We look after solar parks with long rows of panels, and washing them by hand no longer keeps up. I need a ride-on washing vehicle with a hydraulic arm that carries a powered brush along the row while one person drives. We'd build about 30 a year. We're a steel fabrication and hydraulics shop with a handful of welders and fitters, and we have no moulds or press tools.

The panels tilt at 30°. Their lower edge is 0.5 m off the ground and 2.4 m from the middle of the lane. Most tables measure 3 m up the slope and must be done in one pass. Some measure 4.5 m, and two passes are fine there. The glass must never carry the weight of the arm. Leaving the arm aside, the vehicle can't be wider than 1.9 m. Our trailer takes 4.8 t with the water drained. It should carry at least 2,000 litres of demineralised water, which eats mild steel, and the driver needs to be able to rinse odd corners by hand.

The lanes are sandy. They climb up to 25% and fall up to 5° sideways. Sand drifts across them, so the vehicle has to push its own way clear. There's often no room to turn at the end, so it must wash and drive in both directions with the driver looking where he's going. He needs roll-over protection to ISO 3471 with the tank full. Keep the electrics at 12 V like our vans. Everything that pivots gets greased in the field by people with a grease gun and not much patience.

## Design

**Where the brush has to go**

A 3 m table in one pass needs a brush longer than 3 m, because nobody steers to the centimetre. I take 3.6 m, which leaves 0.3 m over at each end. The wrist pin sits 790 mm above the brush axis and the brush radius is 500 mm, so at 30° the wrist stands 1.29 m off the glass.

The column stands 250 mm to the right of the centre line and its shoulder pin is 2,235 mm up. From there the first pass puts the wrist 2.62 m away. The upper pass on a 4.5 m table puts it 3.70 m away.

I want some reach in hand for a vehicle that strays from the middle of the lane. A fixed arm long enough to reach out 4.5 m would stand the boom at about 70° on the first pass, with its knuckle 4 m up. So the arm telescopes. The boom is 1,860 mm long, the arm 1,585 mm to the wrist, and the stroke is 1,100 mm. With the arm as straight as it goes, the wrist is 3.44 m from the shoulder drawn in and 4.53 m drawn out. The arm lies beside the boom, so its tail can swing past.

**Holding the head up**

I estimate the wet head at 360 kg, to be weighed. At full level reach its centre is about 5.1 m from the shoulder, which gives 18 kNm. Boom, arm and telescope bring that to about 26 kNm.

- **Lift:** a 90 mm bore at 220 bar pushes 22 × 6,362 = 140 kN. Its lever is 315 mm with the boom near level, so it gives 44 kNm. At the top of travel the lever is only 155 mm and gives 21.7 kNm, where a level arm asks about 17.5.
- **Knuckle:** it turns through 130°. A plain crank would keep only cos 65° = 0.42 of its lever at the ends. Two pairs of links hold the lever between about 126 and 189 mm. An 80 mm bore gives 111 kN, so there are about 17.5 kNm or more wherever the arm can be level in front, against about 14 needed.
- **Tilt:** a 50 mm bore with a 35 mm rod pulls 22 kN. On a lever of at least 125 mm that is 2.75 kNm, against about 2.5 for the head's weight.
- **Slew:** a worm-driven ring gives 300 Nm × 78 × 0.3 = 7.0 kNm. Swinging the full reach uphill on a 25% grade takes 26 × sin 14° = 6.3 kNm. The worm locks itself, so the ring needs no brake.

Each cylinder carries a double counterbalance valve. The hydraulics therefore hold the head, and the glass does not. Four ultrasonic sensors, two on each side of the hood, read the gap in either direction of travel.

The telescopic tube is 110 × 90 × 6 in S355. At the front pads it sees about 10.6 kNm on 66 cm³, or 160 MPa, from weight alone. The slew drive's sideways pull must still be added before release. It slides on eight acetal pads with shims. Two screw plugs release each pad, so wear is made good without stripping the arm.

**A brush that wets, wipes and yields**

I choose one long shaft, because two short brushes would leave a streak between them or need a bearing over the glass. The shaft is a 100 × 100 × 4 aluminium box, which sags about 8 mm under the brush's weight. That is harmless to deep foam, and self-aligning bearings take up the slope at the ends.

The 144 foam discs stand 25 mm apart and are 12 mm thick. Set square, they would leave unwiped lanes. Slanted by 3°, each sweeps 35 mm even at the roots of its fingers. They are cut from sheet and mounted on 36 short hubs, so a worn stretch is replaced by the module. A 200 cm³ motor turns the shaft at 120 rpm behind a reducing valve. One spray tube wets and the other rinses, with twelve nozzles each.

**Carrying water on sand**

With a full tank and a driver the vehicle weighs about 6.7 t, or 66 kN. Rubber tracks 320 mm wide over a roller span of 1,230 mm spread that to 84 kPa. Tyres that fit the width would press much harder. The rollers hang in pairs on rockers to follow the ground. The rated 4,000 Nm on a 219 mm pitch radius gives 18.3 kN a track, 36.5 kN in all. A 25% climb asks 16 kN, plus perhaps 3 for rolling.

The tank is welded from 4 and 5 mm stainless 304, with two baffles against surge. Inside it measures 1,620 × 1,192 × 1,252 mm, about 2,390 litres after its fittings. A hand lance stands half a metre in front of it, on the left. The blade at the nose is 1,640 mm wide, 20 mm more than the tracks on each side.

**The driver's place**

The seat turns through 180° with its joysticks, and a camera looks rearward. The roll-over frame has two posts, so the driver can see the brush. Four slimmer posts would stand in that view. The camera's picture shows on the display ahead and on a second one, on the tie between the posts, which the driver faces when he turns round.

The lower posts are solid 90 × 50 bar. The trailer's 4.8 t, a full tank and the driver come to 7.3 t, ballast included, and the frame is sized for that:

- **Fore and aft:** 2 × 33.9 kNm over 1.57 m is 43 kN, against 38 required.
- **Sideways:** hinges form above the gussets and at the top. Gussets 230 mm high would leave 1.34 m between them and give 44 kN, against 48 required. At 430 mm they leave 1.14 m, and (2 × 18.8 + 2 × 11) / 1.14 is about 52 kN.
- **Feet and knees:** at 48 kN each foot passes 27 kNm, about 110 kN on each of two M20 bolts that hold 200. Each knee passes 7 kNm, 58 kN on each M16 bolt, which shears at 75.

**Making thirty a year**

With no dies, nearly everything structural is laser-cut S355 plate, bent where that saves a seam, or sawn tube. The column, boom and wrist are closed welded boxes, because the long head twists them. The walls of column and boom are S700MC, welded with matching wire and little heat. Fork holes are opened in line after welding. The cylinders are ours: honed tube, turned caps and glands, chromed rods. The hood's two front corners curve both ways, so they are small castings from outside, welded into the cowl.

Engine, pumps, travel drives, slew ring, tracks, valves, seat and bearings are bought. The pivots run in bronze bushes with grease nipples. The rollers are sealed in oil for life and need no gun.

Oil and water cross the slew in a rotary union. The hoses run up the column and along the boom with slack at the knuckle, and two spring reels pay them out over the telescope.

Assembly starts with the chassis. Then come blade, running gear, power pack, column, boom, arm and head, followed by bodywork, driver's station and water tank. The bonnet's top and flank swing up together over the dipstick, fillers, battery and air cleaner.

**Check against the brief**

- **3 m table in one pass:** met, 3.6 m.
- **4.5 m table in two passes:** met, 3.70 m needed and 4.53 m available.
- **Glass carries no weight:** the valves hold the head; the gap control is to be tested.
- **Width 1.9 m:** met, about 1,830 mm over the tank ribs and the lance's hose, coiled on its hook.
- **4.8 t drained:** 4.2 t estimated, to be weighed. Any ballast named below must fit in the 0.6 t left.
- **2,000 litres:** met, about 2,390.
- **Demineralised water:** met for the tank, which is stainless. On its way to the brush the water passes a rotary union and a hose reel, where plain iron and steel would rust, so both are bought with stainless wetted parts. It isn't shown for the brass pump or the tee on the head's aluminium manifold: their makers must confirm them for this water, or they must be stainless too.
- **Rinsing by hand:** met at the tables' lower edges, at most 3.1 m from the pump, with a 0.9 m lance on about 4.6 m of hose. The jet's reach to the upper corners is to be tested.
- **25% climb:** met for the drives' pull, 36.5 kN against about 19. The grip on sand is to be tested. Washing on that grade is missed until the lengthwise tipping angles show how much reach is safe there.
- **5° side fall:** to be tested. I estimate that the empty vehicle tips at 18° with the telescope in, 11° with 0.8 m out and 6° at full reach.
- **Clearing sand:** the blade covers the tracks, but works only when driving forwards; pushing is to be tested. Can each lane be entered blade first, so that the way back is clear?
- **Both directions:** met for driving and washing, by seat and sensors. Facing rearward, the driver has a tank 1.9 m high before him and the first display at his back, so he watches the lane by camera, on the second display. Does that count as looking where he's going? The buyer's answer isn't in yet; a no means a lower tank or a higher seat.
- **ISO 3471:** to be tested. By the sums above the frame bears 52 kN sideways against 48, and 43 against 38 fore and aft, at the heaviest weight that the trailer allows. The standard also asks 19.61 × 7,300 = 143 kN from above, and about 8.8 kJ absorbed sideways with the driver's space left free. Both must be worked out before the test.
- **12 V:** met, from battery and alternator to coils, lamps, sensors and displays.
- **Greasing:** met at the pins of arm, blade and track rockers, and at the slew drive, which is bought with two nipples on its housing.

The weakest point is stability. The controller stops any move that would bring the tipping angle below 1.5 times the measured slope, so on a 5° lane the last of the telescope is barred once the tank runs low. The upper pass needs only about 0.3 m of the stroke, and with 0.8 m out the empty vehicle tips at 11°, against the 7.5° that the rule asks there. Steeper ground or an emptying tank eats the same margin, so at that limit the controller also cuts the tracks' pilot pressure and closes their brakes, until the arm has been moved far enough to restore it. On a 25% climb the rule asks for 21°. With the arm over the rear and a full tank I estimate 12° at best, so on such a climb it must stay off the rear. With the arm at the side, the lengthwise tipping angles must be worked out, and the nose ballasted if they fall short. Slew and tilt have only about a tenth of their torque in hand, so the head's weighed mass decides whether they stay as they are. Column and boom are worked hard too: I estimate 335 MPa in the column and 333 in the boom when the slew drive hits its reliefs. Cranes keep about 1.5 to yield, and S355 would leave 355 / 335 = 1.06. Thicker plate would take its weight off the slew's margin, so the walls are S700MC, whose yield of at least 680 gives 2.0. The stronger steel doesn't make the seams tire any later, so their fatigue life must be worked out before release, and both need a strain-gauge test on the first machine.

The model that follows has no nose ballast. It can't be released until the lengthwise tipping angles, the telescopic tube's stress under the slew drive's pull and the fatigue life of column and boom are settled.

design.py (build123d, millimetres) builds the pieces and their assembly, and ends with product, the parts list, where each made piece names the folder of its shop programs. Part 1 of 7:

FILE: design.py
"""Tracked ride-on solar panel washer: a diesel carrier with a water tank, a slewing knuckle boom with a telescopic arm, and a hooded foam brush."""

import functools
import math
from collections import defaultdict
from collections.abc import Callable
from contextlib import contextmanager
from dataclasses import dataclass

from build123d import *


# ---- Materials and finishes
S235, S355, STAINLESS, ALUMINIUM, WEAR_STEEL = "mild steel S235", "structural steel S355", "stainless steel 304", "aluminium 6061-T6", "wear steel 450 HB"
S700 = "structural steel S700MC"  # yields at 680 or more in the 10 mm walls of column and boom
BLUE, WHITE, GREY, SLATE, LIGHT, OLIVE = "#2b9fee paint", "#eceeec paint", "#45484d paint", "#4d5a61 paint", "#c4c7c9 paint", "#6e6a5c paint"
BLACK, RUBBER, ZINC = "#1c1d20 plastic", "black rubber", "zinc steel"
EDGE_BREAK = 0.3  # brushed onto the cut edges of metal blanks before they are bent, welded or painted; they are drawn square

# ---- Chassis: y runs back from the front plate, x to the operator's left
HALF_WIDTH, DECK_Z, DECK_T, DECK_END, BODY_END = 800, 650, 10, 2040, 1410
RAIL_X, RAIL_W, RAIL_H, RAIL_LENGTH, END_PLATE_T, END_PLATE_HALF = 430, 80, 220, 3240, 12, 480
RAIL_TOP = DECK_Z - DECK_T
RAIL_BOTTOM = RAIL_TOP - RAIL_H
CROSS_TUBE_Y, CROSS_TUBE_W, CROSS_TUBE_H, CROSS_TUBE_LENGTH, CROSS_TUBE_SLOPE = (1170, 1630), 160, 90, 1220, 30
BEARER_T, BEARER_TUBE_H, LUG_T = 15, 80, 15
COUPLERS, SLEW_AT, SKIRT_WINDOW = [(620, 585), (620, 525)], (-250, 1700), (220, 555)

# ---- Running gear, as (y, z)
TRACK_X, TRACK_W, TRACK_PITCH, TRACK_LINKS, TRACK_CARCASS, TRACK_LUG, GUIDE_LUG = 640, 320, 86, 58, 35, 25, 30  # rubber track 320 x 86 x 58
WHEEL_R, WHEEL_T, SPROCKET_TEETH, TOOTH_H = 200, 25, 16, 22  # the pitch circle, of radius 219, is the line of the cords in the carcass
AXLE_Z = WHEEL_R + TRACK_CARCASS + TRACK_LUG
SPROCKET = (500, AXLE_Z)
IDLER = (SPROCKET[0] + (TRACK_LINKS - SPROCKET_TEETH) * TRACK_PITCH // 2, AXLE_Z)
FRAME_W, FRAME_H, FRAME_WALL, FRAME_FROM, FRAME_TO = 150, 120, 8, 770, 2010
FRAME_Z = RAIL_BOTTOM - CROSS_TUBE_H - FRAME_H / 2
ROLLER_R, ROLLER_W, ROLLER_HALF_PITCH, ROCKER_DROP, ROCKER_TOP, ROCKER_SWING, CHEEK_T = 60, 148, 115, 60, 32, 8, 10  # at full swing a roller is 13 clear of the frame
ROCKER_GRIP, GREASE_WAY, GREASE_OUTLET, NIPPLE_THREAD = FRAME_W + 2 * CHEEK_T, (5, 48), (3, 44), 9  # in the rocker's pin, as diameter and distance from its head
ROCKERS = [(y, AXLE_Z - WHEEL_R + ROLLER_R + ROCKER_DROP) for y in (900, 1400, 1900)]
TOP_ROLLER = (ROCKERS[1][0], AXLE_Z + WHEEL_R - ROLLER_R)
BEARING_D, BEARING_W, CONE_W, CUP_W, RACE_D, RACE_ANGLE = 52, 16.25, 15, 13, 41.1, 14  # tapered roller bearing 30205, ISO 355: D, T, B, C, E and the contact angle
BEARING_SEAT, SEAL_W, COLLAR_D, BEARING_BORE = 50, 7, 35, 51.94
END_PLAY, CONE_SHIM_T = 0.1, 0.6  # of a hub on its two cones, and the shim that sets it
CONE_SEAT = BEARING_SEAT + BEARING_W - CONE_W + END_PLAY / 2
WAIST_D, WAIST_HALF, WAIST_FILLET = 2 * (ROLLER_R - GUIDE_LUG - 3), 44, 3  # 7 of wall between its fillet and the bearing's seat
DRIVE_BOLTS, DRIVE_PILOT, DRIVE_PCD, HUB_PILOT, HUB_PCD, DRIVE_PLATE_T = 9, 165, 200, 190, 222, 15
HOUSING_D, HOUSING_FROM = 280, RAIL_X - RAIL_W / 2
RAM_STOP_Y, GREASE_RAM_LENGTH, DRAW_BACK, RECOIL = 820, 265, 60, 25  # the guide lugs pass over the idler once it is drawn back by 47
RAM_STOP_T, RAM_TANG, GREASE_BARREL, FILL_VALVE_AT = 25, (50, 25, 6), 145, 50
SPRING_D, SPRING_BORE, SPRING_T, SPRING_DISCS, SPRING_FITTED, SPRING_FREE = 100, 51, 6, 60, 410, 492  # disc springs DIN 2093 A 100
TIE_D, TIE_HEAD, TIE_THREAD = 50, (68, 15), (24, 2)
YOKE_T, YOKE_D, YOKE_PLAY, BRIDGE_T, YOKE_CHEEK_T = 25, 88.9, 2.4, 25, 20  # the play takes up the tolerance of the frame's raw bore
SPRING_FROM = RAM_STOP_Y + GREASE_RAM_LENGTH + YOKE_T
YOKE_FROM, YOKE_TO = SPRING_FROM + SPRING_FITTED, FRAME_TO + DRAW_BACK

# ---- Pivots, by the pin's diameter
BUSH_L, BUSH_D, BOSS_D, EYE_W = 25, {25: 30, 40: 46, 50: 56}, {25: 46, 40: 70, 50: 80}, {25: 70, 40: 60}
PIN_HEAD, PIN_FLAT, PIN_TAIL, KEEPER = {25: (38, 6), 40: (58, 8)}, {25: 15, 40: 24}, 1.5, {25: (8, 24), 40: (10, 36)}  # the flats and their keepers
LOCKNUT = {25: (20, 1, 32, 8), 40: (35, 1.5, 52, 10)}  # self-locking, with the threads and slots of DIN 981 KM4 and KM7: thread, pitch, outside, height
FORK_NIP, CLAMP_ROOM, PIN_PLAY, BEARING_PLAY, BUSH_PRESS, FORK_PLAY, SPACER_D = 0.2, 2.5, 0.06, 0.02, {25: 0.07, 40: 0.08, 50: 0.09}, 0.3, 60
CRUSH_D, CRUSH_WALL, CRUSH_HOLE = {12: 21.3, 16: 26.9}, {12: 4, 16: 5}, {12: 21.5, 16: 27}  # by the bolt
WELD_GAP = 0.2  # the jig sets each piece, and the seam fills whatever gap the cut leaves

# ---- Dozer blade, as (y, z) from its pivot
BLADE_PIVOT, BLADE_W, BLADE_T, BLADE_ARM_T, BLADE_RANGE = (120, 200), 1640, 6, 20, (-20, 20)
BLADE_FACE = [(-705, -115), (-635, 25, 260), (-680, 195, 14), (-605, 195)]
BLADE_RAM_X, BLADE_RAM_BASE, BLADE_RAM_TIP, BLADE_BEAM = 100, (-60, 135), (-520, 70), (-490, -30)
BRACE_AT, BRACE_LENGTH, BLADE_ARM_EYE = (-592, 20), BLADE_W / 2 - 20 - RAIL_X - BLADE_ARM_T / 2, 55
RAM_GUARD_H, RAM_GUARD_L, RAM_GUARD_T = 210, 120, 5

# ---- Bodywork; on the cowl's face as (x, height above the deck)
HOOD_TOP, HOOD_LEAN, HOOD_R, COWL_T, COWL_DEPTH, BONNET_T, BONNET_INNER_X, SEAM = 1125, 3, 45, 3, 190, 2, 20, 2
HOOD_H = HOOD_TOP - DECK_Z
BONNET_END, LOUVRES_Z, COVER_OPENING, COVER_LAP, COVER_T = 1360, 255, (290, 190), 30, 2
BONNET_FROM = COWL_DEPTH + SEAM
BONNET_MIDDLE = (BONNET_FROM + BONNET_END) / 2
HINGE_X, HINGE_LENGTH, HINGE_LEAF, HINGE_T, HINGE_PIN, HINGE_KNUCKLES, HINGE_GAP, BONNET_SWING = -165, 1050, 30, 2, 5, 21, 11, 75
HINGE_AT = (HINGE_X, HOOD_H - BONNET_T + HINGE_PIN / 2)
RIB_T, RIB_DEPTH, RIB_Y, EAR_SCREWS = 6, 30, (214, 1332), [(12, 452), (44, 452)]
STAY_FOOT, STAY_HEAD, STAY_EYE_W, SHOULDER_SCREW = (-720, 40), (-450, 450), 10, (8, 12)  # the gas spring's eyes
LATCH_Y, LATCH_Z, LATCH_CAM, LATCH_CAM_T, LATCH_SQUARE, LATCH_GRIP, KEEPER_X, BUFFER_H = (BONNET_MIDDLE - 380, BONNET_MIDDLE + 380), 75, 45, 4, 8, 19, 12.5 - HALF_WIDTH, 10
DASH_COVERS, SEAT_COVER = [(240, 150), (600, 150)], (0, 143)
HOOD_TAPER = HOOD_H * math.tan(math.radians(HOOD_LEAN))
GRILLE_AT, GRILLE_W, GRILLE_H, GRILLE_DEPTH, GRILLE_COLUMNS, TRIM_T = (0, 236), 690, 300, 22, (-213, 0, 213), 3
GRILLE_SCREWS = [(x, z) for x in (-180, 180) for z in (-165, 165)] + [(x, z) for x in (-360, 360) for z in (-105, 105)]
MESH_PITCH, MESH_HOLE, MESH_T, DIAMOND_PITCH, DIAMOND = 16, 14.4, 1.5, (32, 20), (27, 17)
LAMP_AT, LAMP_W, LAMP_H, LAMP_EARS, BEZEL_SCREWS = (565, 180), 156, 90, [(-97, -15), (97, -15)], [(-103, 48), (103, 48), (103, -108), (-55, -108)]
BUMPER_Y, BUMPER_T, BUMPER_BOTTOM, BUMPER_BOLTS = -64, 4, 440, [(x, z) for x in (-450, 450) for z in (525, 566)]
HOOP_D, HOOP_R, HOOP_X, HOOP_TOP, HOOP_FOOT = 40, 90, 515, 690, 395
HOOP_PATH = [(-HOOP_X, HOOP_FOOT, 0), (-HOOP_X, HOOP_TOP, 0), (HOOP_X, HOOP_TOP, 0), (HOOP_X, HOOP_FOOT, 0)]
LOW_GRILLE_AT, LOW_GRILLE_SCREWS = (0, 565), [(x, z) for x in (-180, 180) for z in (-62, 62)] + [(-345, 0), (345, 0)]
LIP_SCREWS = [(BLADE_RAM_X + x, BUMPER_BOTTOM + 28) for x in (-285, 285)]
CLEAT_T, CLEAT_SCREWS, COWL_CLEAT_Y, BONNET_CLEAT_Y, END_CLEAT_X = 8, [(-30, 30), (30, 30)], 125, (280, 700), -700
HANDRAIL_D, HANDRAIL_R, HANDRAIL_Y, STALK_X, HANDRAIL_END_X, FOOT_T, FOOT_SCREWS = 25, 50, 140, 85, 670, 4, [(0, -32), (0, 32)]
HANDRAIL_PATH = [(0, 0, 0), (0, 0, 95), (STALK_X + HANDRAIL_D / 2 - HANDRAIL_END_X, 0, 95)]
DISPLAY_LEAN, STALK_REACH = 15, 140
STALK_PATH = [(0, 0, 0), (0, 0, 175), (-STALK_REACH, 0, 175), (-STALK_REACH, 110 * math.cos(math.radians(DISPLAY_LEAN)), 175 + 110 * math.sin(math.radians(DISPLAY_LEAN)))]
DISPLAY_W, DISPLAY_SIDE, DISPLAY_T = 180, [(0, -90), (120, -90), (160, 120), (0, 125)], 2  # sides 55 shorter than the visor, to pass the punch
DISPLAY_SCREWS, DISPLAY_LEAD = [(x, z) for x in (-62, 62) for z in (-60, 95)], (STALK_X + 55, HANDRAIL_Y + 10)
REAR_DISPLAY_X, REAR_DISPLAY_RISE, REAR_DISPLAY_REACH, REAR_LEAD = 440, 98, 64, 25  # on the posts' tie, clear of the seat as it turns
MIRROR_AT, MIRROR_ROD, MIRROR_R, MIRROR_PATH = (-690, 130), 16, 32, [(0, 0, 0), (0, 0, 45), (-105, 0, 150), (-105, 0, 350)]
STOP_BUTTON_AT, GAUGES_AT, KEY_AT, GROMMET = (660, 370), (400, 360), (560, 370), 20

# ---- Operator's station
SEAT_AT, SEAT_BASE_W, SEAT_BASE_L, SEAT_BASE_H, SEAT_BASE_T, SEAT_END_T, SWIVEL_H, CARRIER_T = (400, 730), 380, 400, 290, 4, 3, 30, 6
SWIVEL_BOLTS = [(x, y) for x in (-85, 85) for y in (-85, 85)]
SEAT_OFFSET, CONSOLE_BUTTON = (0, 50), (0, -195, 125)  # the seat lies behind its swivel, so that turned round it has 715 from backrest to tank
SEAT_BOLTS, CONSOLE_X, CONSOLE_BOLTS = [(x, y) for x in (-220, 220) for y in (-130, 130)], 295, [(0, -100), (0, 100)]
POST_X, POST_Y, POST_W, POST_KNEE, POST_LEAN = (70, 765), 1125, 50, 1500, 10
# For 7300 kg, with the tank full and all the ballast that the trailer allows, ISO 3471 asks 38 kN fore and aft and 48 kN sideways. The solid lower posts bear
# 34 and 19 kNm each, the hollow upper posts and the crossbar 17 and 11 kNm: the frame folds at 43 kN fore and aft and at 52 kN sideways.
POST_D, POST_WALL, POST_GUSSET_H, POST_FOOT_T, POST_PAD_T, POST_PLATE_X = 90, 8, 430, 25, 25, (-30, 140)
POST_BOLTS = [(x, side * y) for x, y in ((0, 74), (105, 42)) for side in (-1, 1)]  # M20, class 10.9; x toward the other post
OUTRIGGER_HALF, OUTRIGGER_T, OUTRIGGER_H, OUTRIGGER_FLOOR_T, DIAPHRAGM_X = 100, 12, 67, 8, 35
OUTRIGGER_REACH = HALF_WIDTH - 5 - RAIL_X - RAIL_W / 2
CANOPY_TOP, CANOPY_FRONT, CANOPY_BACK, CANOPY_R, BAND_H, BAND_T, ROOF_T = 2310, 640, 1045, 200, 65, 4, 2
POST_SPAN = POST_X[1] - POST_X[0]
LOWER_POST = POST_KNEE - DECK_Z - POST_FOOT_T
UPPER_POST = (CANOPY_TOP - POST_KNEE) / math.cos(math.radians(POST_LEAN))
KNEE_BOLTS, KNEE_T, KNEE_W, KNEE_LAP = (45, 185), 10, 110, 125  # a pair of plates bears 21 kNm where 14 arrive
POST_TIE, POST_TIE_Z = 20, 1345
GRAB_D, GRAB_R, GRAB_PATH = 20, 40, [(0, 0, 0), (0, -85, 0), (0, -85, 300), (0, 0, 300)]
HOOK_D, HOOK_R, HOOK_Z, HOOK_PATH = 20, 40, 1400, [(0, 0, 0), (0, 425, 0), (0, 425, 80)]
TREAD_T, TREAD_SCREWS = 3, [(90, 225), (770, 225), (90, 490), (770, 990)]
TWIN_TANK_AT, TWIN_TANK_W, TWIN_TANK_D, TWIN_TANK_H, TWIN_TANK_T, FILLERS = (388, 1357), 670, 260, 630, 3, (-150, 120)
PARTITIONS, OIL_BAFFLE_X = (-65, -52), -207  # 32 l of oil in a room of 42, which takes the rods' 3 l and 1.3 l of swelling; 58 l of fuel; an air gap between their walls
SIGHT_GLASSES, DRAIN_PLUGS, FUEL_SENDER_AT = [(-248, 460), (-248, 530)], [(-288, -7), (-28, 63)], (255, 0)  # the glasses stand at 30.5 l and 35 l
TANK_SOCKET_HOLE, TANK_SOCKET_H = 23, 14
CLEAN_OUTS, CLEAN_OUT, CLEAN_OUT_W, CLEAN_OUT_RING_T, GASKET_T, GASKET_FITTED = [(-143, 115), (245, 115)], 100, 150, 10, 2, 1.7
CLEAN_OUT_SCREWS = [(x, y) for x in (-62, 0, 62) for y in (-62, 0, 62) if x or y]
SUCTION_AT, RETURN_AT, DRAIN_AT, FUEL_AT = (-278, 80), (-150, 70), (-170, -65), (-30, -65)
SUCTION_D, SUCTION_BORE, SUCTION_DROP, SUCTION_REACH, RETURN_D = 57, 50, 70, 110, 34  # 125 l/min at 1.1 m/s

# ---- Power pack and the units on the deck
ENGINE_AT, ENGINE_LENGTH, PUMP_LENGTH, MOUNT_H = (-180, 280, 580), 710, 200, 40
ENGINE_FEET = [(x, y) for x in (-160, 160) for y in (90, 520)]
SAE_B_PILOT, SAE_B_BOLTS = 101.6, [(-73, 0), (73, 0)]  # SAE J744 B, two bolts
SAE_A_PILOT, SAE_A_BOLTS = 82.55, [(-53.2, 0), (53.2, 0)]  # SAE J744 A, two bolts
FAN_Z, SHROUD_D, WATER_HOSES = 280, 366, [(-350, 1064), (-400, 690)]
WATER_STUB, WATER_STUB_END, COOLANT_NECK, COOLANT_BRIM = 32, 235, (-270, 255, 1064), 1100  # hose clips and filler lie behind the dash, under the bonnet
SILENCER_AT, SILENCER_Z, SHIELD_W, SHIELD_L, SHIELD_H, SHIELD_T = (-640, 910), 200, 240, 430, 310, 1.5
LANCE_AT, LANCE_OFFSET, LANCE_Z, LANCE_D, LANCE_TUBE, LANCE_GRIP, GUN_HANDLE = (700, 1572), 38, 900, 24, 14, (210, 400), 110
LANCE_PATH, LANCE_COLLAR, LANCE_NOZZLE = [(0, 0, 100), (0, 0, 810), (30, 0, 870)], (585, 645), (26, 60)
ON_DECK = {  # place, and the M8 bolts from there
    "Radiator": ((-180, 120), [(-300, 0), (280, 0)]),
    "Coolant bottle": ((-495, 280), [(0, -60), (0, 60)]),
    "Oil cooler": ((-130, 53), [(-235, 0), (235, 0)]),
    "Battery": ((-660, 430), [(0, -200), (0, 200)]),
    "Silencer": (SILENCER_AT, [(-105, 0), (105, 0)]),
    "Heat shield": (SILENCER_AT, [(x, side * (SHIELD_L / 2 + 20)) for x in (-70, 70) for side in (-1, 1)]),
    "Air cleaner": ((-575, 1260), [(-195, 0), (195, 0)]),
    "Pilot valve": ((295, 70), [(-85, 0), (85, 0)]),
    "Reversing valve": ((580, 70), [(-85, 0), (85, 0)]),
    "Controller case": ((400, 625), [(-125, 0), (125, 0)]),
    "Fuse box": ((420, 865), [(-95, 0), (95, 0)]),
    "Seat base": (SEAT_AT, [(x, y) for x in (-215, 215) for y in (-170, 170)]),
    "Twin tank floor": (TWIN_TANK_AT, [(side * (TWIN_TANK_W / 2 + 15), y) for side in (-1, 1) for y in (-80, 20)]),
    "Boom valve": ((270, 1700), [(-210, 0), (210, 0)]),
    "Water pump": ((600, 1700), [(0, -190), (0, 190)]),
    "Return filter": ((-5, 2005), [(-70, 0), (70, 0)]),
    "Lance clip": (LANCE_AT, [(0, -36), (0, 36)]),
    "Rotary union": (SLEW_AT, [(0, -82), (0, 82)]),
    "Strainer": ((520, 1990), [(-42, -50), (62, 20)]),
    "Slope sensor": ((-300, 1980), [(0, -40), (0, 40)]),
}
UNIT_FOOT, BATTERY_H, POLES = 6, 195, [(55, 140), (55, -140)]
BOARD_W, BOARD_D, BOARD_T, BOARD_Z, BOARD_HOLES = 170, 110, 1.6, 12, [(x, y) for x in (-79, 0, 79) for y in (-34, 34)]
SUPPLY_SOCKET, STOP_SOCKET, SUPPLY_PEGS, STOP_PEGS = (-79, -14), (-74, 2), [(8.18, -8.47)], [(-6.17, -6.03), (6.17, -6.03)]  # Molex Mega-Fit 76829: pin 1, and the pegs from there
CASE_W, CASE_D, CASE_H, CASE_SCREWS, CASE_GLANDS = 220, 160, 60, [(x, y) for x in (-101, 101) for y in (-71, 71)], (-75, -45, -15, 15, 45, 75)
LOOM_HOLE, DASH_HOLE, VALVE_HOLE, PUMP_HOLE, LOOM_HOLE_D = (270, 765), (170, 130), (150, 1970), (325, 1970), 100
BAY_HOLE, FUEL_HOLE, SENDER_HOLE, TAIL_PIPE, PIPE_HOLE_D = (-350, 560), (-25, 550), (345, 970), (-350, 1060), 60
DECK_GROMMETS = {LOOM_HOLE_D: (LOOM_HOLE, DASH_HOLE, VALVE_HOLE, PUMP_HOLE), PIPE_HOLE_D: (BAY_HOLE,), 30: (FUEL_HOLE, SENDER_HOLE)}

# ---- Water tank, 2400 l
TANK_HALF, TANK_FRONT, TANK_L, TANK_H, TANK_T, TANK_SIDE_T, TANK_R = 810, 2075, 1200, 1260, 4, 5, 6
TANK_RIBS, TANK_BAFFLES, TANK_FEET, TANK_FOOT_BOLTS = (220, 600, 980), (320, 880), (200, 1000), [(-50, -55), (50, -55)]
HATCH_AT, HATCH_D, HATCH_PCD, OUTLET_AT, OUTLET_D = (0, TANK_L / 2), 400, 440, (300, 70), 42
STIFFENER_X, HATCH_RING_T, CAMERA_PAD_T, GAUGE_STUB = 250, 8, 10, 14
GAUGE_X, GAUGE_Z, CAMERA_Z, CAMERA_SCREWS = 700, (200, 1130), 1150, [(-45, 0), (45, 0)]
SENDER_AT = (-160, 50)
SIDE_PORTS, SIDE_PORT_D = [(end * (TANK_L / 2 - 60), z) for end, z in ((-1, TANK_H - 85), (1, TANK_H - 85), (1, 28))], 33  # two filling ports and the drain, from the side's middle

# ---- Crane, as (outward, up) from the slew axis; thicknesses run to the rear
PEDESTAL_H, PEDESTAL_T, SLEW_H, SLEW_HUB, COLUMN_BASE_T = 100, 23, 100, 79, 37
PEDESTAL_PILOT, COLUMN_PILOT = (259.8, 2), (349.9, 3)  # left standing as the ring's seats are faced after welding: diameter and height
SLEW_BOLTS, SLEW_INNER_PCD, SLEW_OUTER_PCD, SLEW_BORE, SLEW_RATIO, WORM_AT, WORM_HALF = 12, 300, 420, 200, 78, (-275, 50), 150
SLEW_Z = DECK_Z + PEDESTAL_H + PEDESTAL_T
COLUMN_Z = SLEW_Z + SLEW_H + COLUMN_BASE_T
SHOULDER, LIFT_BASE, LIFT_HOSE_Z = (-165, 2235), (205, 1020), 960
BASE_WINDOW, UNION_TOP, UNION_FACE, UNION_FLOAT, TORQUE_FORK, TORQUE_ARM = (150, 84, 30), COLUMN_Z - 5, 68, 5, 40, 84
ACCESS_AT, ACCESS_D = (0, -SLEW_INNER_PCD / 2), 25  # slewing brings it over each of the inner screws
COLUMN_HALF, COLUMN_T, WEB_T = 53, 10, 8
COLUMN_FRONT, COLUMN_BACK = [(105, COLUMN_Z + 1), (25, 1620, 80), (-115, 2130)], [(-128, COLUMN_Z + 0.6), (-215, 2130)]
COLUMN_WINDOWS, COLUMN_CLAMP, HOSE_WINDOW, FOLD_WINDOW = (720, 590, 460), 1120, (68, 48, 16), (134, 64, 30)
DIAPHRAGM_T, DIAPHRAGM_HOLE, COLUMN_CAP_AT, COLUMN_CAP_L = 15, 55, (-164, COLUMN_BACK[1][1]), 110
BOOM_ANGLE, BOOM_LENGTH, SHOULDER_RANGE = 37, 1860, (-55, 35)
BOOM_HALF, BOOM_SIDE_T, DOUBLER_T = 67, 10, 6
KNUCKLE, LIFT_TIP, FOLD_BASE, LINK_ROOT = (BOOM_LENGTH, 0), (315, -8), (840, -5), (1850, 140)  # along and above the boom
BOOM_TOP, BOOM_BOTTOM, BOOM_CLAMPS, BOOM_WINDOW = [(130, 160), (1780, 180)], [(150, 42), (1780, 88)], (150, 790, 1560), 570
BOOM_SENSOR_AT, BOOM_DIAPHRAGM_AT, BOOM_DIAPHRAGM_H, COPE = (270, 0), 12, 110, 8  # on the bottom plate
ARM_ANGLE, KNUCKLE_RANGE, ARM_OFFSET = -85.5, (-54.5, 75.5), 195
LINK_LENGTH, PUSH_LENGTH, PUSH_ROOT, LINK_T, LINK_HALF, LINK_SPACER, LINK_HOLE, APEX_PIN = 302, 117, (168, 12), 15, 97, 50.8, 35.1, 50
ARM_AXIS, ARM_H, ARM_W, ARM_WALL, ARM_FROM, ARM_TO = 60, 140, 120, 6, -950, 700  # along and above the arm, from the knuckle
SLIDER_H, SLIDER_W, SLIDER_FROM, SLIDER_TO, STROKE = 110, 90, -870, 1095, 1100
PAD_L, PAD_W, PAD_T, SHIM_T, PAD_PLUG, PAD_PLUGS, FRONT_PADS, REAR_PADS = 90, SLIDER_W - 4 * ARM_WALL, 8, 0.8, 18, (-24, 24), 632, -825
TUBE_ROOM = 1.5  # in a window, for a rolled section at its largest
SADDLES, COLLARS, RING_T, BRACKET_TOP, TAIL_PIN = (230, 350), (575, 675), 15, 180, (-915, ARM_AXIS)
GUSSETS, BRACKET_VENT = (42, 108), 10
BOW_DROP, BOW_W, BOW_OFFSET = 105, 22, 72
REELS, REEL_D, REEL_DROP, REEL_BOLTS = (92, 505), 390, 40, [(x, y) for x in (-45, 45) for y in (-42, 42)]
SOCKET_FROM, SOCKET_D, SOCKET_FLANGE, SOCKET_PLAY, SOCKET_BOLTS = 790, 170, 200, 1, [(0, -24), (0, 24)]
SOCKET_BAND_AT, SOCKET_BAND_W = 1030, 20
WEEP_HOLE, WEEP_AT = 8, 1065  # drains at the low ends of telescopic tube, socket and wrist
REACH_AT, REACH_BOLTS = 485, [(-60, 0), (60, 0)]
TAIL_CLAMPS, SPINE_CLAMPS = (-640, -200), (250, 820)
TELE_BASE, TELE_TIP, TILT_BASE = (-695, -70), (745, -70), (690, -185)
WRIST, WRIST_HALF, WRIST_T, ROCKER_ROOT, ROCKER_LENGTH, TILT_LINK_LENGTH = (1585, ARM_AXIS), 36, 10, (1464, 53), 238, 205
WRIST_BOX_AT, WRIST_BOX_L, WRIST_BOX_H, WRIST_WEB_T, GUN_HOLE = (1370, 59), 300, 80, 6, 20  # between the wrist plates
HEAD_ANGLE, TILT_RANGE, CRANK = 80.5, (-55, 35), (-114, -80)
PUSH_EYE, TILT_LINK_EYE = 48, 33

# ---- Brush head: z runs up the brush's axis from the lower end, y toward the spine, x forward
BRUSH_D, BRUSH_LENGTH, BRUSH_DROP, HEAD_FROM, HEAD_LENGTH = 1000, 3600, 790, -1505, 3810
SPINE, SPINE_WALL, SPINE_Y, HANGER_T, ARCH_T, BRACKET_BOLTS = 100, 4, 590, 6, 4, range(-375, 540, 130)
GUARD_R, GUARD_T, GUARD_TOP, GUARD_SKIRT, HOOD_RAIL, RAIL_ANGLES, STRIP_W, STRIP_T = 575, 2, 83.5, 100, 30, (3, 41, 81), 35, 3
HEAD_SENSOR_AT, SENSOR_PAD_T = 260, 12  # on the spine between the brackets, from the wrist pin
RAIL_FROM = HANGER_T + ARCH_T
HOOD_LENGTH, BRUSH_FROM = HEAD_LENGTH - 2 * RAIL_FROM, (HEAD_LENGTH - BRUSH_LENGTH) / 2
STRIP_SCREWS = [HOOD_LENGTH / 2 + 305 * k for k in range(-6, 7)]
MODULE, DISCS_A_MODULE, DISC_T, FINGERS, FINGER_ROOT, SLIT, SLIT_MOUTH = 100, 4, 12, 42, 220, 13, 40
DISC_SLANT = 3  # at a pitch of 25, each disc sweeps a lane of 35 at its fingers' roots and 64 at their tips
SHAFT, SHAFT_WALL, HUB, PLUG_T, END_COLLAR_T, STUB_FLANGE_T = 100, 4, 110, 20, 4, 12
STUB_BOLTS = [(x, y) for x in (-26, 26) for y in (-26, 26)]
JOURNAL, UCF_BOLTS, UCF_FLANGE, UCF_H = 35, [(x, y) for x in (-46, 46) for y in (-46, 46)], 16, 44.4  # flange bearing UCF207
MOTOR_SHAFT, MOTOR_SHAFT_LENGTH, KEY_W, KEY_H, KEY_LENGTH, KEY_DEPTH, KEY_Z = 25, 54, 10, 8, 40, 5, 70.5  # key DIN 6885 A
MOTOR_SPACER, MOTOR_PLATE_T, COUPLING_FROM, COUPLING_LENGTH, COUPLING_HUB, INSERT_SCREW_Z = 140, 15, 48, 114, 45, 38.5
SPRAY_R, SPRAY_ANGLE, SPRAY_D, SPRAY_WALL, SPRAY_OVERHANG, NOZZLE_SOCKET, STAY_T = 532, 15, 22, 3, 14, 12, 12
NOZZLES = [HEAD_LENGTH / 2 + 300 * (k - 5.5) for k in range(12)]
SENSORS, SENSOR_ANGLE, SENSOR_REACH, SENSOR_SCREWS, SENSOR_ARM_T = (560, 3130), 25, 150, (-20, 20), 4
CLIP_ANGLES, CLIP_SCREW_R, CLIP_T, LEAD_CLIP_ANGLE, LEAD_R = (22, 61), GUARD_R - 12, 2, 35, GUARD_R + 22


# ---- Geometry

def polar(r, angle, centre=(0, 0)):
    return (centre[0] + r * math.cos(math.radians(angle)), centre[1] + r * math.sin(math.radians(angle)))


def heading(a, b):
    return math.degrees(math.atan2(b[1] - a[1], b[0] - a[0]))


def swung(point, angle, origin=(0, 0)):
    """A point of a link that is turned by angle and hinged at origin."""
    return polar(math.hypot(*point), heading((0, 0), point) + angle, origin)


def apex(a, from_a, b, from_b):
    """Where two links that are hinged at a and b meet, to the right of the line a to b."""
    span = math.dist(a, b)
    return polar(from_a, heading(a, b) - math.degrees(math.acos((from_a ** 2 + span ** 2 - from_b ** 2) / (2 * from_a * span))), a)


def bolt_circle(pcd, count):
    return [polar(pcd / 2, 360 * k / count) for k in range(count)]


def moved(points, by):
    return [(p[0] + by[0], p[1] + by[1], *p[2:]) for p in points]


def mirrored(points):
    return [(-p[0], *p[1:]) for p in points]


def both_halves(points):
    return [*points, *mirrored(points)[::-1]]


def link_apex(fold=0):
    return apex(LINK_ROOT, LINK_LENGTH, swung(PUSH_ROOT, ARM_ANGLE + fold, KNUCKLE), PUSH_LENGTH)


def wrist_apex(tilt=0):
    return apex(ROCKER_ROOT, ROCKER_LENGTH, swung(CRANK, HEAD_ANGLE + tilt, WRIST), TILT_LINK_LENGTH)


# ---- Hydraulic cylinders
WORKING_BAR, RELIEF_BAR = 220, 250
CAP_T, CAP_STOP, PISTON_L, ROD_SEAT, GLAND_NOSE, GLAND_THREAD, GLAND_FLANGE, PORT_D, PORT_H, PORT_INSET = 20, 30, 65, 20, 20, 25, 10, 12, 18, 32
PORT_THREAD, SEAL_GROOVE, PISTON_GROOVE_AT, ROD_GROOVE_AT, GUIDE_GROOVE, GUIDE_T, GUIDES_AT, BACK_UP_T = 14, 6, 18, 15, 10, 1.5, (4.5, 28), 1.5
SEAL_LEAD, SEAL_RELIEF = (1.2, 4), 0.45  # a lead-in's depth and its ramp's length; the piston seal stands 0.4 proud, and is free in the relief
ROD, BARREL, ROD_PLAY = {90: 50, 80: 50, 50: 35}, {90: 110, 80: 90, 50: 60}, 0.1  # by the bore
ROD_UNDER, ROD_CHROME = 0.1, 0.03  # peeled bar h9 is ground this much under size; chromed and polished it is 0.04 under, which is f7, at Ra 0.2
PISTON_SCREW, SCREW_RING_DEPTH = {50: (20, 50), 35: (12, 40)}, 2.3  # by the rod


@dataclass(frozen=True)
class Ram:
    name: str
    bore: int
    pin: int
    span: Callable  # from pin to pin, at a value of the joint that it works
    ends: tuple  # that joint's range
    speed: int
    stop_tube: int = 0
    pulls: bool = False  # the load bears on the rod's side
    bar: tuple = (WORKING_BAR, RELIEF_BAR)
    push_bar: tuple = (WORKING_BAR, RELIEF_BAR)  # where the full bore's side alone has a lower port relief
    tip_pin: int = 0  # where it differs from the base's
    nipples: tuple = (-90, -90)  # where the grease nipples of base and tip look

    def force(self, bar, push_bar):
        """In the weaker of the directions that are loaded."""
        return round(min(bar * (self.bore ** 2 - self.pulls * self.rod ** 2), push_bar * self.bore ** 2) / 10 * math.pi / 4, -2)

    def travel(self, angle):
        return round(self.span(angle) - self.span(0), 1)

    rod = property(lambda self: ROD[self.bore])
    closed = property(lambda self: round(self.span(self.ends[0])))
    stroke = property(lambda self: round(self.span(self.ends[1])) - self.closed)
    out = property(lambda self: self.span(0) - self.closed)
    barrel = property(lambda self: CAP_STOP + PISTON_L + self.stroke + self.stop_tube + GLAND_NOSE)
    rod_length = property(lambda self: self.closed - (BOSS_D[self.pin] + BOSS_D[self.tip_pin or self.pin]) / 2 - CAP_T - CAP_STOP - PISTON_L + ROD_SEAT)
    ports = property(lambda self: (CAP_STOP - 10, self.barrel - PORT_INSET))


LIFT_RAM = Ram("Lift", 90, 40, lambda angle: math.dist(LIFT_BASE, swung(LIFT_TIP, BOOM_ANGLE + angle, SHOULDER)), SHOULDER_RANGE, speed=36, stop_tube=280)
FOLD_RAM = Ram("Fold", 80, 40, lambda angle: math.dist(FOLD_BASE, link_apex(angle)), KNUCKLE_RANGE, speed=28, stop_tube=110, tip_pin=APEX_PIN)
# The telescope pulls with the full pressure, 22 kN, where dry pads ask 15 kN at full reach; a port relief keeps its push at half of what buckles the rod.
TELE_RAM = Ram("Telescope", 50, 25, lambda out: TELE_TIP[0] - TELE_BASE[0] + out, (0, STROKE), speed=150, pulls=True, push_bar=(90, 100))
TILT_RAM = Ram("Tilt", 50, 25, lambda angle: math.dist(TILT_BASE, wrist_apex(angle)), TILT_RANGE, speed=32, pulls=True)
BLADE_RAM = Ram("Blade", 80, 40, lambda angle: math.dist(BLADE_RAM_BASE, swung(BLADE_RAM_TIP, angle)), BLADE_RANGE, speed=36, bar=(180, 210), nipples=(180, -90))


# ---- Features that many pieces share; each works inside the builder that calls it

CUT = Mode.SUBTRACT


def eye(centre, radius):
    """A corner of an outline that runs round a pin."""
    return (*centre, 0, radius)


def outline(*corners, mode=Mode.ADD):
    """A closed figure. A corner is (x, y), (x, y, fillet radius) or an eye."""
    corners = [(*c, 0, 0)[:4] for c in corners]
    if sum(a[0] * b[1] - a[1] * b[0] for a, b in zip(corners, corners[1:] + corners[:1])) < 0:
        corners.reverse()
    runs = []
    for a, b in zip(corners, corners[1:] + corners[:1]):
        way = heading(a, b) + math.degrees(math.asin((a[3] - b[3]) / math.dist(a[:2], b[:2])))
        runs.append([polar(a[3], way - 90, a), polar(b[3], way - 90, b), way])
    arcs = []
    for k, corner in enumerate(corners):
        before, after = runs[k - 1], runs[k]
        if corner[2]:
            back = corner[2] * abs(math.tan(math.radians(after[2] - before[2]) / 2))
            before[1], after[0] = polar(-back, before[2], corner), polar(back, after[2], corner)
        if corner[2] or corner[3]:
            arcs.append(Edge.make_tangent_arc(before[1], polar(1, before[2]), after[0]))
    face = Face(Wire(arcs + [Edge.make_line(a, b) for a, b, _ in runs if math.dist(a, b) > 1e-6]))
    add(face if face.normal_at().Z > 0 else -face, mode=mode)


def far_side(path, t):
    """The other face of a bent sheet that lies to the left of path."""
    ways = [heading(a, b) for a, b in zip(path, path[1:])]
    turns = [0, *((b - a + 180) % 360 - 180 for a, b in zip(ways, ways[1:])), 0]
    return [(*polar(t / math.cos(math.radians(turn / 2)), way + turn / 2 + 90, p), *[r - math.copysign(t, turn) for r in p[2:]]) for p, way, turn in zip(path, ways[:1] + ways, turns)]


def folded(path, t):
    """The section of a bent sheet, to the left of path; a bend is (x, y, radius on that face)."""
    outline(*path, *far_side(path, t)[::-1])


def holes(d, *centres):
    with Locations(*centres):
        Circle(d / 2, mode=CUT)


def windows(w, h, r, *centres, mode=CUT):
    with Locations(*centres):
        RectangleRounded(w, h, r, mode=mode)


def block(x, y, z, r=0, mode=Mode.ADD):
    """A box; each of x, y, z is a pair of limits, or a width about the origin."""
    spans = [s if isinstance(s, tuple) else (-s / 2, s / 2) for s in (x, y, z)]
    solid = Solid.make_box(*(b - a for a, b in spans), Plane(tuple(a for a, _ in spans)))
    add(solid.fillet(r, solid.edges()) if r else solid, mode=mode)


def rounds(d, span, *centres, along="z", mode=Mode.ADD):
    """Cylinders between two limits along an axis, at centres given in the other two axes."""
    k = "xyz".index(along)
    for centre in centres or [(0, 0)]:
        add(Solid.make_cylinder(d / 2, span[1] - span[0], Plane((*centre[:k], span[0], *centre[k:]), z_dir=[float(i == k) for i in range(3)])), mode=mode)


def bores(d, span, *centres, along="z"):
    rounds(d, span, *centres, along=along, mode=CUT)


def hexagon(across_flats, span, mode=Mode.ADD):
    corners = [(*p, span[0]) for p in bolt_circle(across_flats / math.cos(math.pi / 6), 6)]
    add(Solid.extrude(Face(Wire.make_polygon(corners)), (0, 0, span[1] - span[0])), mode=mode)


def plate(t, corners, *drilled):
    """A flat piece: its outline, or its diameter, and its holes as (diameter, centre, ...)."""
    with BuildPart() as piece:
        with BuildSketch():
            outline(*corners) if isinstance(corners, list) else Circle(corners / 2)
            for d, *centres in drilled:
                holes(d, *centres)
        extrude(amount=t)
    return piece.part


def oblong(w, h, r=0):
    return both_halves([(w / 2, -h / 2, r), (w / 2, h / 2, r)])


def turned(*profile):
    """A piece of revolution about z, from its half section as (diameter, z)."""
    with BuildPart() as piece:
        with BuildSketch(Plane.XZ):
            outline(*[(d / 2, z) for d, z in profile])
        revolve(axis=Axis.Z)
    return piece.part


def sleeve(outside, bore, length, lead=0.0):
    """A ring or tube that stands on z = 0, with a lead-in chamfer on its four edges if one is given."""
    if not lead:
        return turned((bore, 0), (outside, 0), (outside, length), (bore, length))
    end = [(bore, lead), (bore + 2 * lead, 0), (outside - 2 * lead, 0), (outside, lead)]
    return turned(*end, *[(d, length - z) for d, z in end[::-1]])


def box_tube(w, h, wall, length, *drilled):
    """A hollow section along z, with cross holes as (axis, diameter, limits, centre, ...)."""
    with BuildPart() as piece:
        with BuildSketch():
            RectangleRounded(w, h, 2 * wall)
            RectangleRounded(w - 2 * wall, h - 2 * wall, wall, mode=CUT)
        extrude(amount=length)
        for axis, d, span, *centres in drilled:
            bores(d, span, *centres, along=axis)
    return piece.part


def bent_tube(path, radius, d, wall=0):
    with BuildPart() as piece:
        with BuildLine() as line:
            FilletPolyline(*path, radius=radius)
        with BuildSketch(Plane(path[0], z_dir=Vector(path[1]) - Vector(path[0]))):
            Circle(d / 2)
            if wall:
                Circle(d / 2 - wall, mode=CUT)
        sweep(path=line.wire())
    return piece.part


# ---- The parts list

PIECES = {}
ORIGIN = (0, 0)


def made(name, material, finish, **more):
    PIECES[name] = {"folder": name.lower().replace(" ", "_"), "material": material, "finish": finish, **more}
    return functools.cache


def bought(name, sold_as, material, finish, kg, *threads, **more):
    PIECES[name] = {"bought": sold_as, "material": material, "finish": finish, "grams": round(kg * 1000), **({"threads": sum(threads, [])} if threads else {}), **more}
    return functools.cache


COARSE = {3: 0.5, 4: 0.7, 5: 0.8, 6: 1, 8: 1.25, 10: 1.5, 12: 1.75, 16: 2}


def tapped(d, span, *centres, along="z", pitch=None, male=False):
    k = "xyz".index(along)
    return [{"male": male, "d": d, "pitch": pitch or COARSE[d], "from": [*c[:k], span[0], *c[k:]], "to": [*c[:k], span[1], *c[k:]]} for c in centres or [ORIGIN]]


stud = functools.partial(tapped, male=True)


# ---- Screws, nuts, pins, bushes and bosses

ACROSS_FLATS, HEX_HEAD = {5: 8, 6: 10, 8: 13, 10: 16, 12: 18, 16: 24, 20: 30}, {6: 4, 8: 5.3, 10: 6.4, 12: 7.5, 16: 10, 20: 12.5}
STANDARDS = {"Hex bolt": "ISO4017", "Cap screw": "ISO4762", "Button screw": "ISO7380", "Set screw": "ISO4026", "Tapping screw": "TAPPING", "Nut": "ISO7040"}


def make_hex_bolt(d, length):
    with BuildPart() as bolt:
        hexagon(ACROSS_FLATS[d], (0, HEX_HEAD[d]))
        rounds(d, (-length, 0))
    return bolt.part


def make_cap_screw(d, length):
    with BuildPart() as screw:
        rounds(1.5 * d + (d < 12), (0, d))
        rounds(d, (-length, 0))
        hexagon(0.8 * d, (0.45 * d, d), CUT)
    return screw.part


def make_button_screw(d, length):
    head = 1.75 * d if d > 5 else 1.9 * d
    with BuildPart() as screw:
        add(turned((0, -length), (d, -length), (d, 0), (head, 0), (head, 0.08 * d), (0.8 * head, 0.35 * d), (0.75 * d, 0.55 * d), (0, 0.55 * d)))
        hexagon(0.6 * d, (0.2 * d, d), CUT)
    return screw.part


def make_set_screw(d, length):
    with BuildPart() as screw:
        rounds(d, (-length, 0))
        hexagon(d / 2, (-d / 2, 0), CUT)
    return screw.part


def make_tapping_screw(d, length):
    return turned((0, -length), (1, -length), (d, 0.8 * d - length), (d, 0), (1.9 * d, 0), (1.9 * d, 0.48 * d), (1.27 * d, 0.83 * d), (0, 0.83 * d))


def make_nut(d):
    with BuildPart() as nut:
        hexagon(ACROSS_FLATS[d], (0, 0.9 * d))
        rounds(1.35 * d, (0, 1.2 * d))
        bores(d, (0, 1.2 * d))
    return nut.part


def make_locknut(pin):
    thread, _, outside, height = LOCKNUT[pin]
    with BuildPart() as nut:
        with BuildSketch():
            Circle(outside / 2)
            with PolarLocations(outside / 2, 4):
                Rectangle(4, 5, mode=CUT)
        extrude(amount=height - 2)
        rounds(outside - 6, (0, height))  # the collar that holds its nylon ring
        bores(thread, (0, height))
    return nut.part


def make_pin(d, grip, play=PIN_PLAY, short=FORK_NIP, flat=True):
    """A headed pin; the flat on its head lies against a keeper. Its locknut meets the shoulder, so that it can't close the fork on the boss."""
    (head, head_h), (thread, pitch, _, nut_h), journal = PIN_HEAD[d], LOCKNUT[d], d - play
    shoulder, relief, end = grip - short, thread - 1.6 * pitch, grip + nut_h + PIN_TAIL
    with BuildPart() as piece:
        add(turned((0, -head_h), (head - 3, -head_h), (head, 1.5 - head_h), (head, 0), (journal, 0), (journal, shoulder - 1.5), (journal - 1.5, shoulder), (relief, shoulder),
                   (relief, shoulder + 2), (thread, shoulder + 2), (thread, end - pitch), (thread - 2 * pitch, end), (0, end)))
        if flat:
            block((PIN_FLAT[d], head), head, (-head_h, 0), mode=CUT)
    return piece.part


def make_pin_keeper(d):
    (width, length), face = KEEPER[d], PIN_FLAT[d] + FORK_PLAY
    return plate(PIN_HEAD[d][1], moved(oblong(width, length, 1), (face + width / 2, 0)))


def make_axle(d, grip):
    """Its locknut clamps cheeks, collars, cones, spacer and shim into one."""
    return make_pin(d, grip, BEARING_PLAY, CLAMP_ROOM, flat=False)


def make_bush(pin, length):
    return sleeve(BUSH_D[pin] + BUSH_PRESS[pin], pin + BUSH_PRESS[pin], length, 0.5)  # the bore closes to the pin's size as it is pressed in


def make_link_bush(pin, length, drilled=True):
    """Grease from the nipple in the link's edge reaches its groove through a cross hole."""
    with BuildPart() as bush:
        add(make_bush(pin, length))
        bores(pin + 1.6, (length / 2 - 1, length / 2 + 1))
        if drilled:
            bores(3, (0, pin), (0, length / 2), along="x")
    return bush.part


def make_boss(pin, length, outside=None, drilled=True):
    """A seat for a bush in each end, and between them room for grease and the hole for its nipple."""
    outside = outside or BOSS_D[pin]
    end = [(pin + 2, BUSH_L), (BUSH_D[pin], BUSH_L), (BUSH_D[pin], 1), (BUSH_D[pin] + 2, 0), (outside - 2, 0), (outside, 1)]
    with BuildPart() as piece:
        add(turned(*end, *[(d, length - z) for d, z in end[::-1]]))
        if drilled:
            bores(6, (0, outside), (0, length / 2), along="x")
    return piece.part


def make_eye(pin, length, drilled=True):
    return make_boss(pin, length, drilled=drilled)


@bought("Grease nipple", "grease nipple DIN 71412 A M6", "steel", ZINC, 0.004, stud(6, (0, -6)))
def make_grease_nipple():
    with BuildPart() as nipple:
        add(turned((2, -6), (6, -6), (6, 3), (4.5, 5), (6.5, 7), (4.5, 9.5), (2, 9.5)))
        hexagon(7, (0, 3))
        bores(2, (0, 3))
    return nipple.part


CLINCH_HOLE = 8.7


def make_clinch_nut(d):
    return turned((d, -0.9), (CLINCH_HOLE, -0.9), (CLINCH_HOLE, 0), (11, 0), (11, 4), (d, 4))


def make_crush_tube(bolt, length):
    return sleeve(CRUSH_D[bolt], CRUSH_D[bolt] - 2 * CRUSH_WALL[bolt], length)


def make_edge_trim(w, h, r):
    with BuildPart() as trim:
        for grown, z, t in ((6, -2, 2), (0, 0, WEB_T), (2, WEB_T, 2)):
            with BuildSketch(Plane.XY.offset(z)):
                RectangleRounded(w + grown, h + grown, r + grown / 2)
                RectangleRounded(w - 4, h - 4, r - 2, mode=CUT)
            extrude(amount=t)
    return trim.part


def make_grommet(hole, t):
    return turned((hole - 7, 3), (hole + 4, 3), (hole + 7, 0), (hole, 0), (hole, -t), (hole + 2, -t), (hole - 2, -t - 3), (hole - 7, -t - 3))


def make_spacer(length, bore=40):
    return sleeve(SPACER_D, bore, length, 1)


def fork_hole(pin, *centres):
    """Bored or reamed in line, once the fork is welded."""
    return (pin, *centres)


def boss_hole(pin, *centres):
    return (BOSS_D[pin] + WELD_GAP, *centres)


# ---- Cylinders

def make_cap(bore):
    outside, spigot, stop = BARREL[bore], bore - 0.4, bore - 20
    return turned((0, 0), (bore - 2, 0), (outside, CAP_T - 2), (outside, CAP_T), (spigot, CAP_T), (spigot, CAP_T + 7), (spigot - 2, CAP_T + 8), (stop, CAP_T + 8),
                  (stop, CAP_T + CAP_STOP - 1), (stop - 2, CAP_T + CAP_STOP), (0, CAP_T + CAP_STOP))

def port_relief(ram):
    edge = [(ram.bore, PORT_D / 2 + 1 + SEAL_LEAD[1]), (ram.bore + 2 * SEAL_RELIEF, PORT_D / 2 + 1)]
    return [(d, ram.ports[1] - side * z) for side in (1, -1) for d, z in edge[::side]]


def mouth_ramp(ram):
    start = ram.barrel - SEAL_LEAD[0] + SEAL_RELIEF
    return [(ram.bore, start - SEAL_LEAD[1]), (ram.bore + 2 * SEAL_RELIEF, start)]


def make_barrel(ram):
    """Honed tube, H8. The seals enter by a chamfer and a ground ramp, and pass the rod side's port in a relief without touching its edge."""
    outside = BARREL[ram.bore]
    with BuildPart() as barrel:
        add(turned((ram.bore + 2 * SEAL_LEAD[0], ram.barrel), (outside, ram.barrel), (outside, 0), (ram.bore, 0), *port_relief(ram), *mouth_ramp(ram)))
        bores(PORT_D, (0, ram.bore), *[(0, z) for z in ram.ports], along="x")
    return barrel.part


def make_gland_collar(bore):
    outside, seat, thread = BARREL[bore] + 8, BARREL[bore] + 0.4, bore + 5
    return turned((thread, 0), (seat, 0), (seat, -11), (seat + 2, -12), (outside - 2, -12), (outside, -11), (outside, GLAND_THREAD - 1), (outside - 2, GLAND_THREAD),
                  (thread + 1, GLAND_THREAD), (thread, GLAND_THREAD - 1.5))


def groove(face, floor, z, width=SEAL_GROOVE):
    return [(face, z), (floor, z), (floor, z + width), (face, z + width)]


def make_gland(bore, spanner_holes=True):
    """Its flange lies below z = 0; above are the thread and the nose with its O-ring and back-up ring. Inside are the wiper's seat and the rod seal's groove."""
    rod, thread, nose, flange, end = ROD[bore], bore + 5, bore - 0.2, BARREL[bore] + 8, GLAND_THREAD + GLAND_NOSE
    guide = rod + ROD_PLAY
    with BuildPart() as gland:
        add(turned((rod + 9, -GLAND_FLANGE), (flange - 3, -GLAND_FLANGE), (flange, 1.5 - GLAND_FLANGE), (flange, 0), (thread - 3, 0), (thread - 3, 5), (thread, 5),
                   (thread, GLAND_THREAD - 3), (nose, GLAND_THREAD - 0.5), *groove(nose, bore - 4.8, end - 12 - BACK_UP_T, 4 + BACK_UP_T), (nose, end - 2), (nose - 2, end),
                   (guide + 2, end), (guide, end - 1), *groove(guide, rod + 8, ROD_GROOVE_AT)[::-1],
                   (guide, 5 - GLAND_FLANGE), (rod + 8, 5 - GLAND_FLANGE), (rod + 8, 0.5 - GLAND_FLANGE)))
        if spanner_holes:
            with Locations(*[(*centre, -GLAND_FLANGE) for centre in bolt_circle(flange - 15, 2)]):
                add(turned((0, 0), (5, 0), (5, 5), (0, 6.5)), mode=CUT)
    return gland.part


def make_piston(bore):
    rod, outside, seat = ROD[bore], bore - 0.4, PISTON_L - ROD_SEAT
    (clear, head), ring = {50: (21, 33), 35: (13, 20)}[rod], PISTON_SCREW[rod][0] + 8  # an O-ring under the rod's end seals the screw's hole
    rear, front = [groove(outside, bore - 2 * GUIDE_T, z, GUIDE_GROOVE) for z in GUIDES_AT]
    return turned((head + 1, 0), (outside - 3, 0), (outside, 1.5), *rear, *groove(outside, bore - 10, PISTON_GROOVE_AT), *front, (outside, seat - 3.5), (outside - 3, seat - 2),
                  (rod + 10, seat - 2), (rod + 10, PISTON_L - 0.5), (rod + 9, PISTON_L), (rod + ROD_PLAY + 1, PISTON_L), (rod + ROD_PLAY, PISTON_L - 0.5), (rod + ROD_PLAY, seat),
                  (ring, seat), (ring, seat - SCREW_RING_DEPTH), (clear, seat - SCREW_RING_DEPTH), (clear, 22), (head, 22), (head, 0.5))


def make_rod(ram):
    (thread, length), (depth, ramp), ground = PISTON_SCREW[ram.rod], SEAL_LEAD, ram.rod - ROD_UNDER
    with BuildPart() as rod:
        add(turned((0, 0), (ground - 2 * depth, 0), (ground, ramp), (ground, ram.rod_length), (0, ram.rod_length)))
        bores(thread, (0, length - 12))
    return rod.part


def make_stop_tube(ram):
    return sleeve(ram.rod + 10, ram.rod + 0.2, ram.stop_tube)


def make_piston_seal(bore):
    return turned((bore - 9, 0.2), (bore - 1, 0.2), (bore + 0.8, SEAL_GROOVE / 2), (bore - 1, SEAL_GROOVE - 0.2), (bore - 9, SEAL_GROOVE - 0.2), (bore - 10.6, SEAL_GROOVE / 2))


def make_guide_ring(bore):
    return sleeve(bore - 0.06, bore - 2 * GUIDE_T, GUIDE_GROOVE - 0.2)


def make_back_up_ring(bore):
    return sleeve(bore, bore - 4.8, BACK_UP_T)


def make_rod_seal(rod):
    lips = SEAL_GROOVE - 0.2
    return turned((rod + 1, 0.2), (rod + 8, 0.2), (rod + 8, lips), (rod + 5.5, lips), (rod + 4, 3), (rod + 2.5, lips), (rod - 1, lips))


def make_wiper(rod):
    return turned((rod + 2, 0), (rod + 8.2, 0), (rod + 8.2, 5), (rod + 4, 5), (rod + 1, 7), (rod - 0.3, 7))


def make_o_ring(inside, cord):
    with BuildPart() as ring:
        Torus((inside + cord) / 2, cord / 2)
    return ring.part


@made("Port boss", S355, SLATE)
def make_port_boss(threaded=True):
    inside = [(16, PORT_H), (16, PORT_H - PORT_THREAD), (14.5, PORT_H - PORT_THREAD), (6, PORT_H - PORT_THREAD - 2.6)] if threaded else [(6, PORT_H)]
    return turned((6, -4), (PORT_D - 1.3, -4), (PORT_D - 0.3, -3.5), (PORT_D - 0.3, 0), (28, 0), (28, PORT_H - 1), (26, PORT_H), *inside)


@bought("Holding valve", "double counterbalance valve 350 bar, on a banjo bolt M16x1.5", "steel", ZINC, 0.9, stud(16, (0, -9), pitch=1.5))
def make_holding_valve():
    with BuildPart() as valve:
        block((-18, 70), 44, (0, 30), 2)
        rounds(16, (-9, 0))
        hexagon(22, (30, 38))
        rounds(18, (-36, 36), (45, 15), along="y")
        bores(6, (-10, 15))
    return valve.part


@bought("Banjo", "banjo fitting M16x1.5", "steel", ZINC, 0.1, stud(16, (0, -9), pitch=1.5))
def make_banjo():
    with BuildPart() as banjo:
        rounds(26, (0, 22))
        rounds(16, (-9, 0))
        hexagon(22, (22, 30))
        bores(6, (-10, 15))
    return banjo.part


@bought("Pipe coupling", "straight stud coupling ISO 8434-1 L12, M16x1.5", "steel", ZINC, 0.07, stud(16, (0, -9), pitch=1.5))
def make_pipe_coupling():
    with BuildPart() as coupling:
        rounds(16, (-9, 12))
        for span in ((0, 8), (12, 27)):
            hexagon(22, span)
        bores(6, (-9, 27))
    return coupling.part


# ---- Chassis

def deck_bolts(name):
    return moved(ON_DECK[name][1], ON_DECK[name][0])


POSTS = list(zip(POST_X, (0, 180)))
TANK_BOLTS = [(TANK_FRONT + y + dy, RAIL_TOP + dz) for y in TANK_FEET for dy, dz in TANK_FOOT_BOLTS]


@made("Chassis rail", S355, GREY)
def make_chassis_rail():
    return box_tube(RAIL_W, RAIL_H, 12, RAIL_LENGTH, ("x", 12, (-RAIL_W, RAIL_W), *[(z - RAIL_TOP + RAIL_H / 2, y - END_PLATE_T) for y, z in TANK_BOLTS]))


@made("End plate", S355, GREY)
def make_end_plate():
    with BuildPart() as piece:
        with BuildSketch():
            outline(*both_halves([(END_PLATE_HALF, RAIL_BOTTOM), (END_PLATE_HALF, RAIL_TOP)]))
            windows(620, 80, 20, LOW_GRILLE_AT)
            holes(12, *BUMPER_BOLTS)
        extrude(amount=END_PLATE_T)
    return piece.part


@made("Cross tube", S355, GREY)
def make_cross_tube():
    """Its ends slope down to the track frames, 50 below the guide lugs of the upper run."""
    half = CROSS_TUBE_H / 2
    back = half / math.tan(math.radians(CROSS_TUBE_SLOPE))
    with BuildPart() as tube:
        with Locations((0, 0, -back - 1)):
            add(box_tube(CROSS_TUBE_W, CROSS_TUBE_H, 10, CROSS_TUBE_LENGTH + 2 * back + 2))
        with BuildSketch(Plane.YZ):
            outline((-2 * half, -2 * back), (2 * half, 2 * back), (2 * half, CROSS_TUBE_LENGTH - 2 * back), (-2 * half, CROSS_TUBE_LENGTH + 2 * back))
        extrude(amount=CROSS_TUBE_W, both=True, mode=Mode.INTERSECT)
    return tube.part


@made("Cross tube cap", S355, GREY)
def make_cross_tube_cap():
    return plate(8, oblong(164, CROSS_TUBE_W - 8, 12))


@made("Deck", S355, GREY)
def make_deck():
    engine_bay = both_halves([(125, -60, 20), (125, 580, 10), (195, 580, 10), (195, 725, 10), (125, 725, 10), (125, 1118, 20)])
    with BuildPart() as deck:
        with BuildSketch():
            outline(*both_halves([(HALF_WIDTH, 0, HOOD_R), (HALF_WIDTH, BODY_END), (730, BODY_END + 90), (730, DECK_END, 40)]))
            outline(*moved(engine_bay, ENGINE_AT), mode=CUT)
            for d, centres in DECK_GROMMETS.items():
                holes(d, *centres)
            holes(PIPE_HOLE_D, TAIL_PIPE)
            holes(50, *moved([RETURN_AT, DRAIN_AT, FUEL_AT, *DRAIN_PLUGS], TWIN_TANK_AT))
            windows(160, 76, 20, *moved([(SUCTION_AT[0] - 40, SUCTION_AT[1])], TWIN_TANK_AT))
            holes(22, *[swung(p, angle, (x, POST_Y)) for x, angle in POSTS for p in POST_BOLTS])
            holes(10, *moved(ENGINE_FEET, ENGINE_AT))
            holes(8, *[p for name in ON_DECK for p in deck_bolts(name)])
            holes(6, *TREAD_SCREWS)
        extrude(amount=DECK_T)
    return deck.part


@made("Outrigger", S355, GREY)
def make_outrigger():
    """Two of them, their floor and the deck make a closed box, which carries a post's foot to the chassis rail in bending and in torsion."""
    return plate(OUTRIGGER_T, [ORIGIN, (0, -OUTRIGGER_H), (OUTRIGGER_REACH, -OUTRIGGER_H), (OUTRIGGER_REACH, 0)])


@made("Outrigger floor", S355, GREY)
def make_outrigger_floor():
    return plate(OUTRIGGER_FLOOR_T, moved(oblong(OUTRIGGER_REACH, 2 * (OUTRIGGER_HALF + OUTRIGGER_T + 10)), (OUTRIGGER_REACH / 2, 0)))


@made("Outrigger diaphragm", S355, GREY)
def make_outrigger_diaphragm():
    return plate(OUTRIGGER_T, both_halves([(OUTRIGGER_HALF, -OUTRIGGER_H), (OUTRIGGER_HALF, -POST_PAD_T - 10), (OUTRIGGER_HALF - 10, -POST_PAD_T)]))


def post_plate(t, hole, r=0):
    near, far = POST_PLATE_X
    return plate(t, moved(oblong(far - near, 2 * OUTRIGGER_HALF, r), ((near + far) / 2, 0)), (hole, *POST_BOLTS))


@made("Post pad", S355, GREY)
def make_post_pad():
    return post_plate(POST_PAD_T, 20)
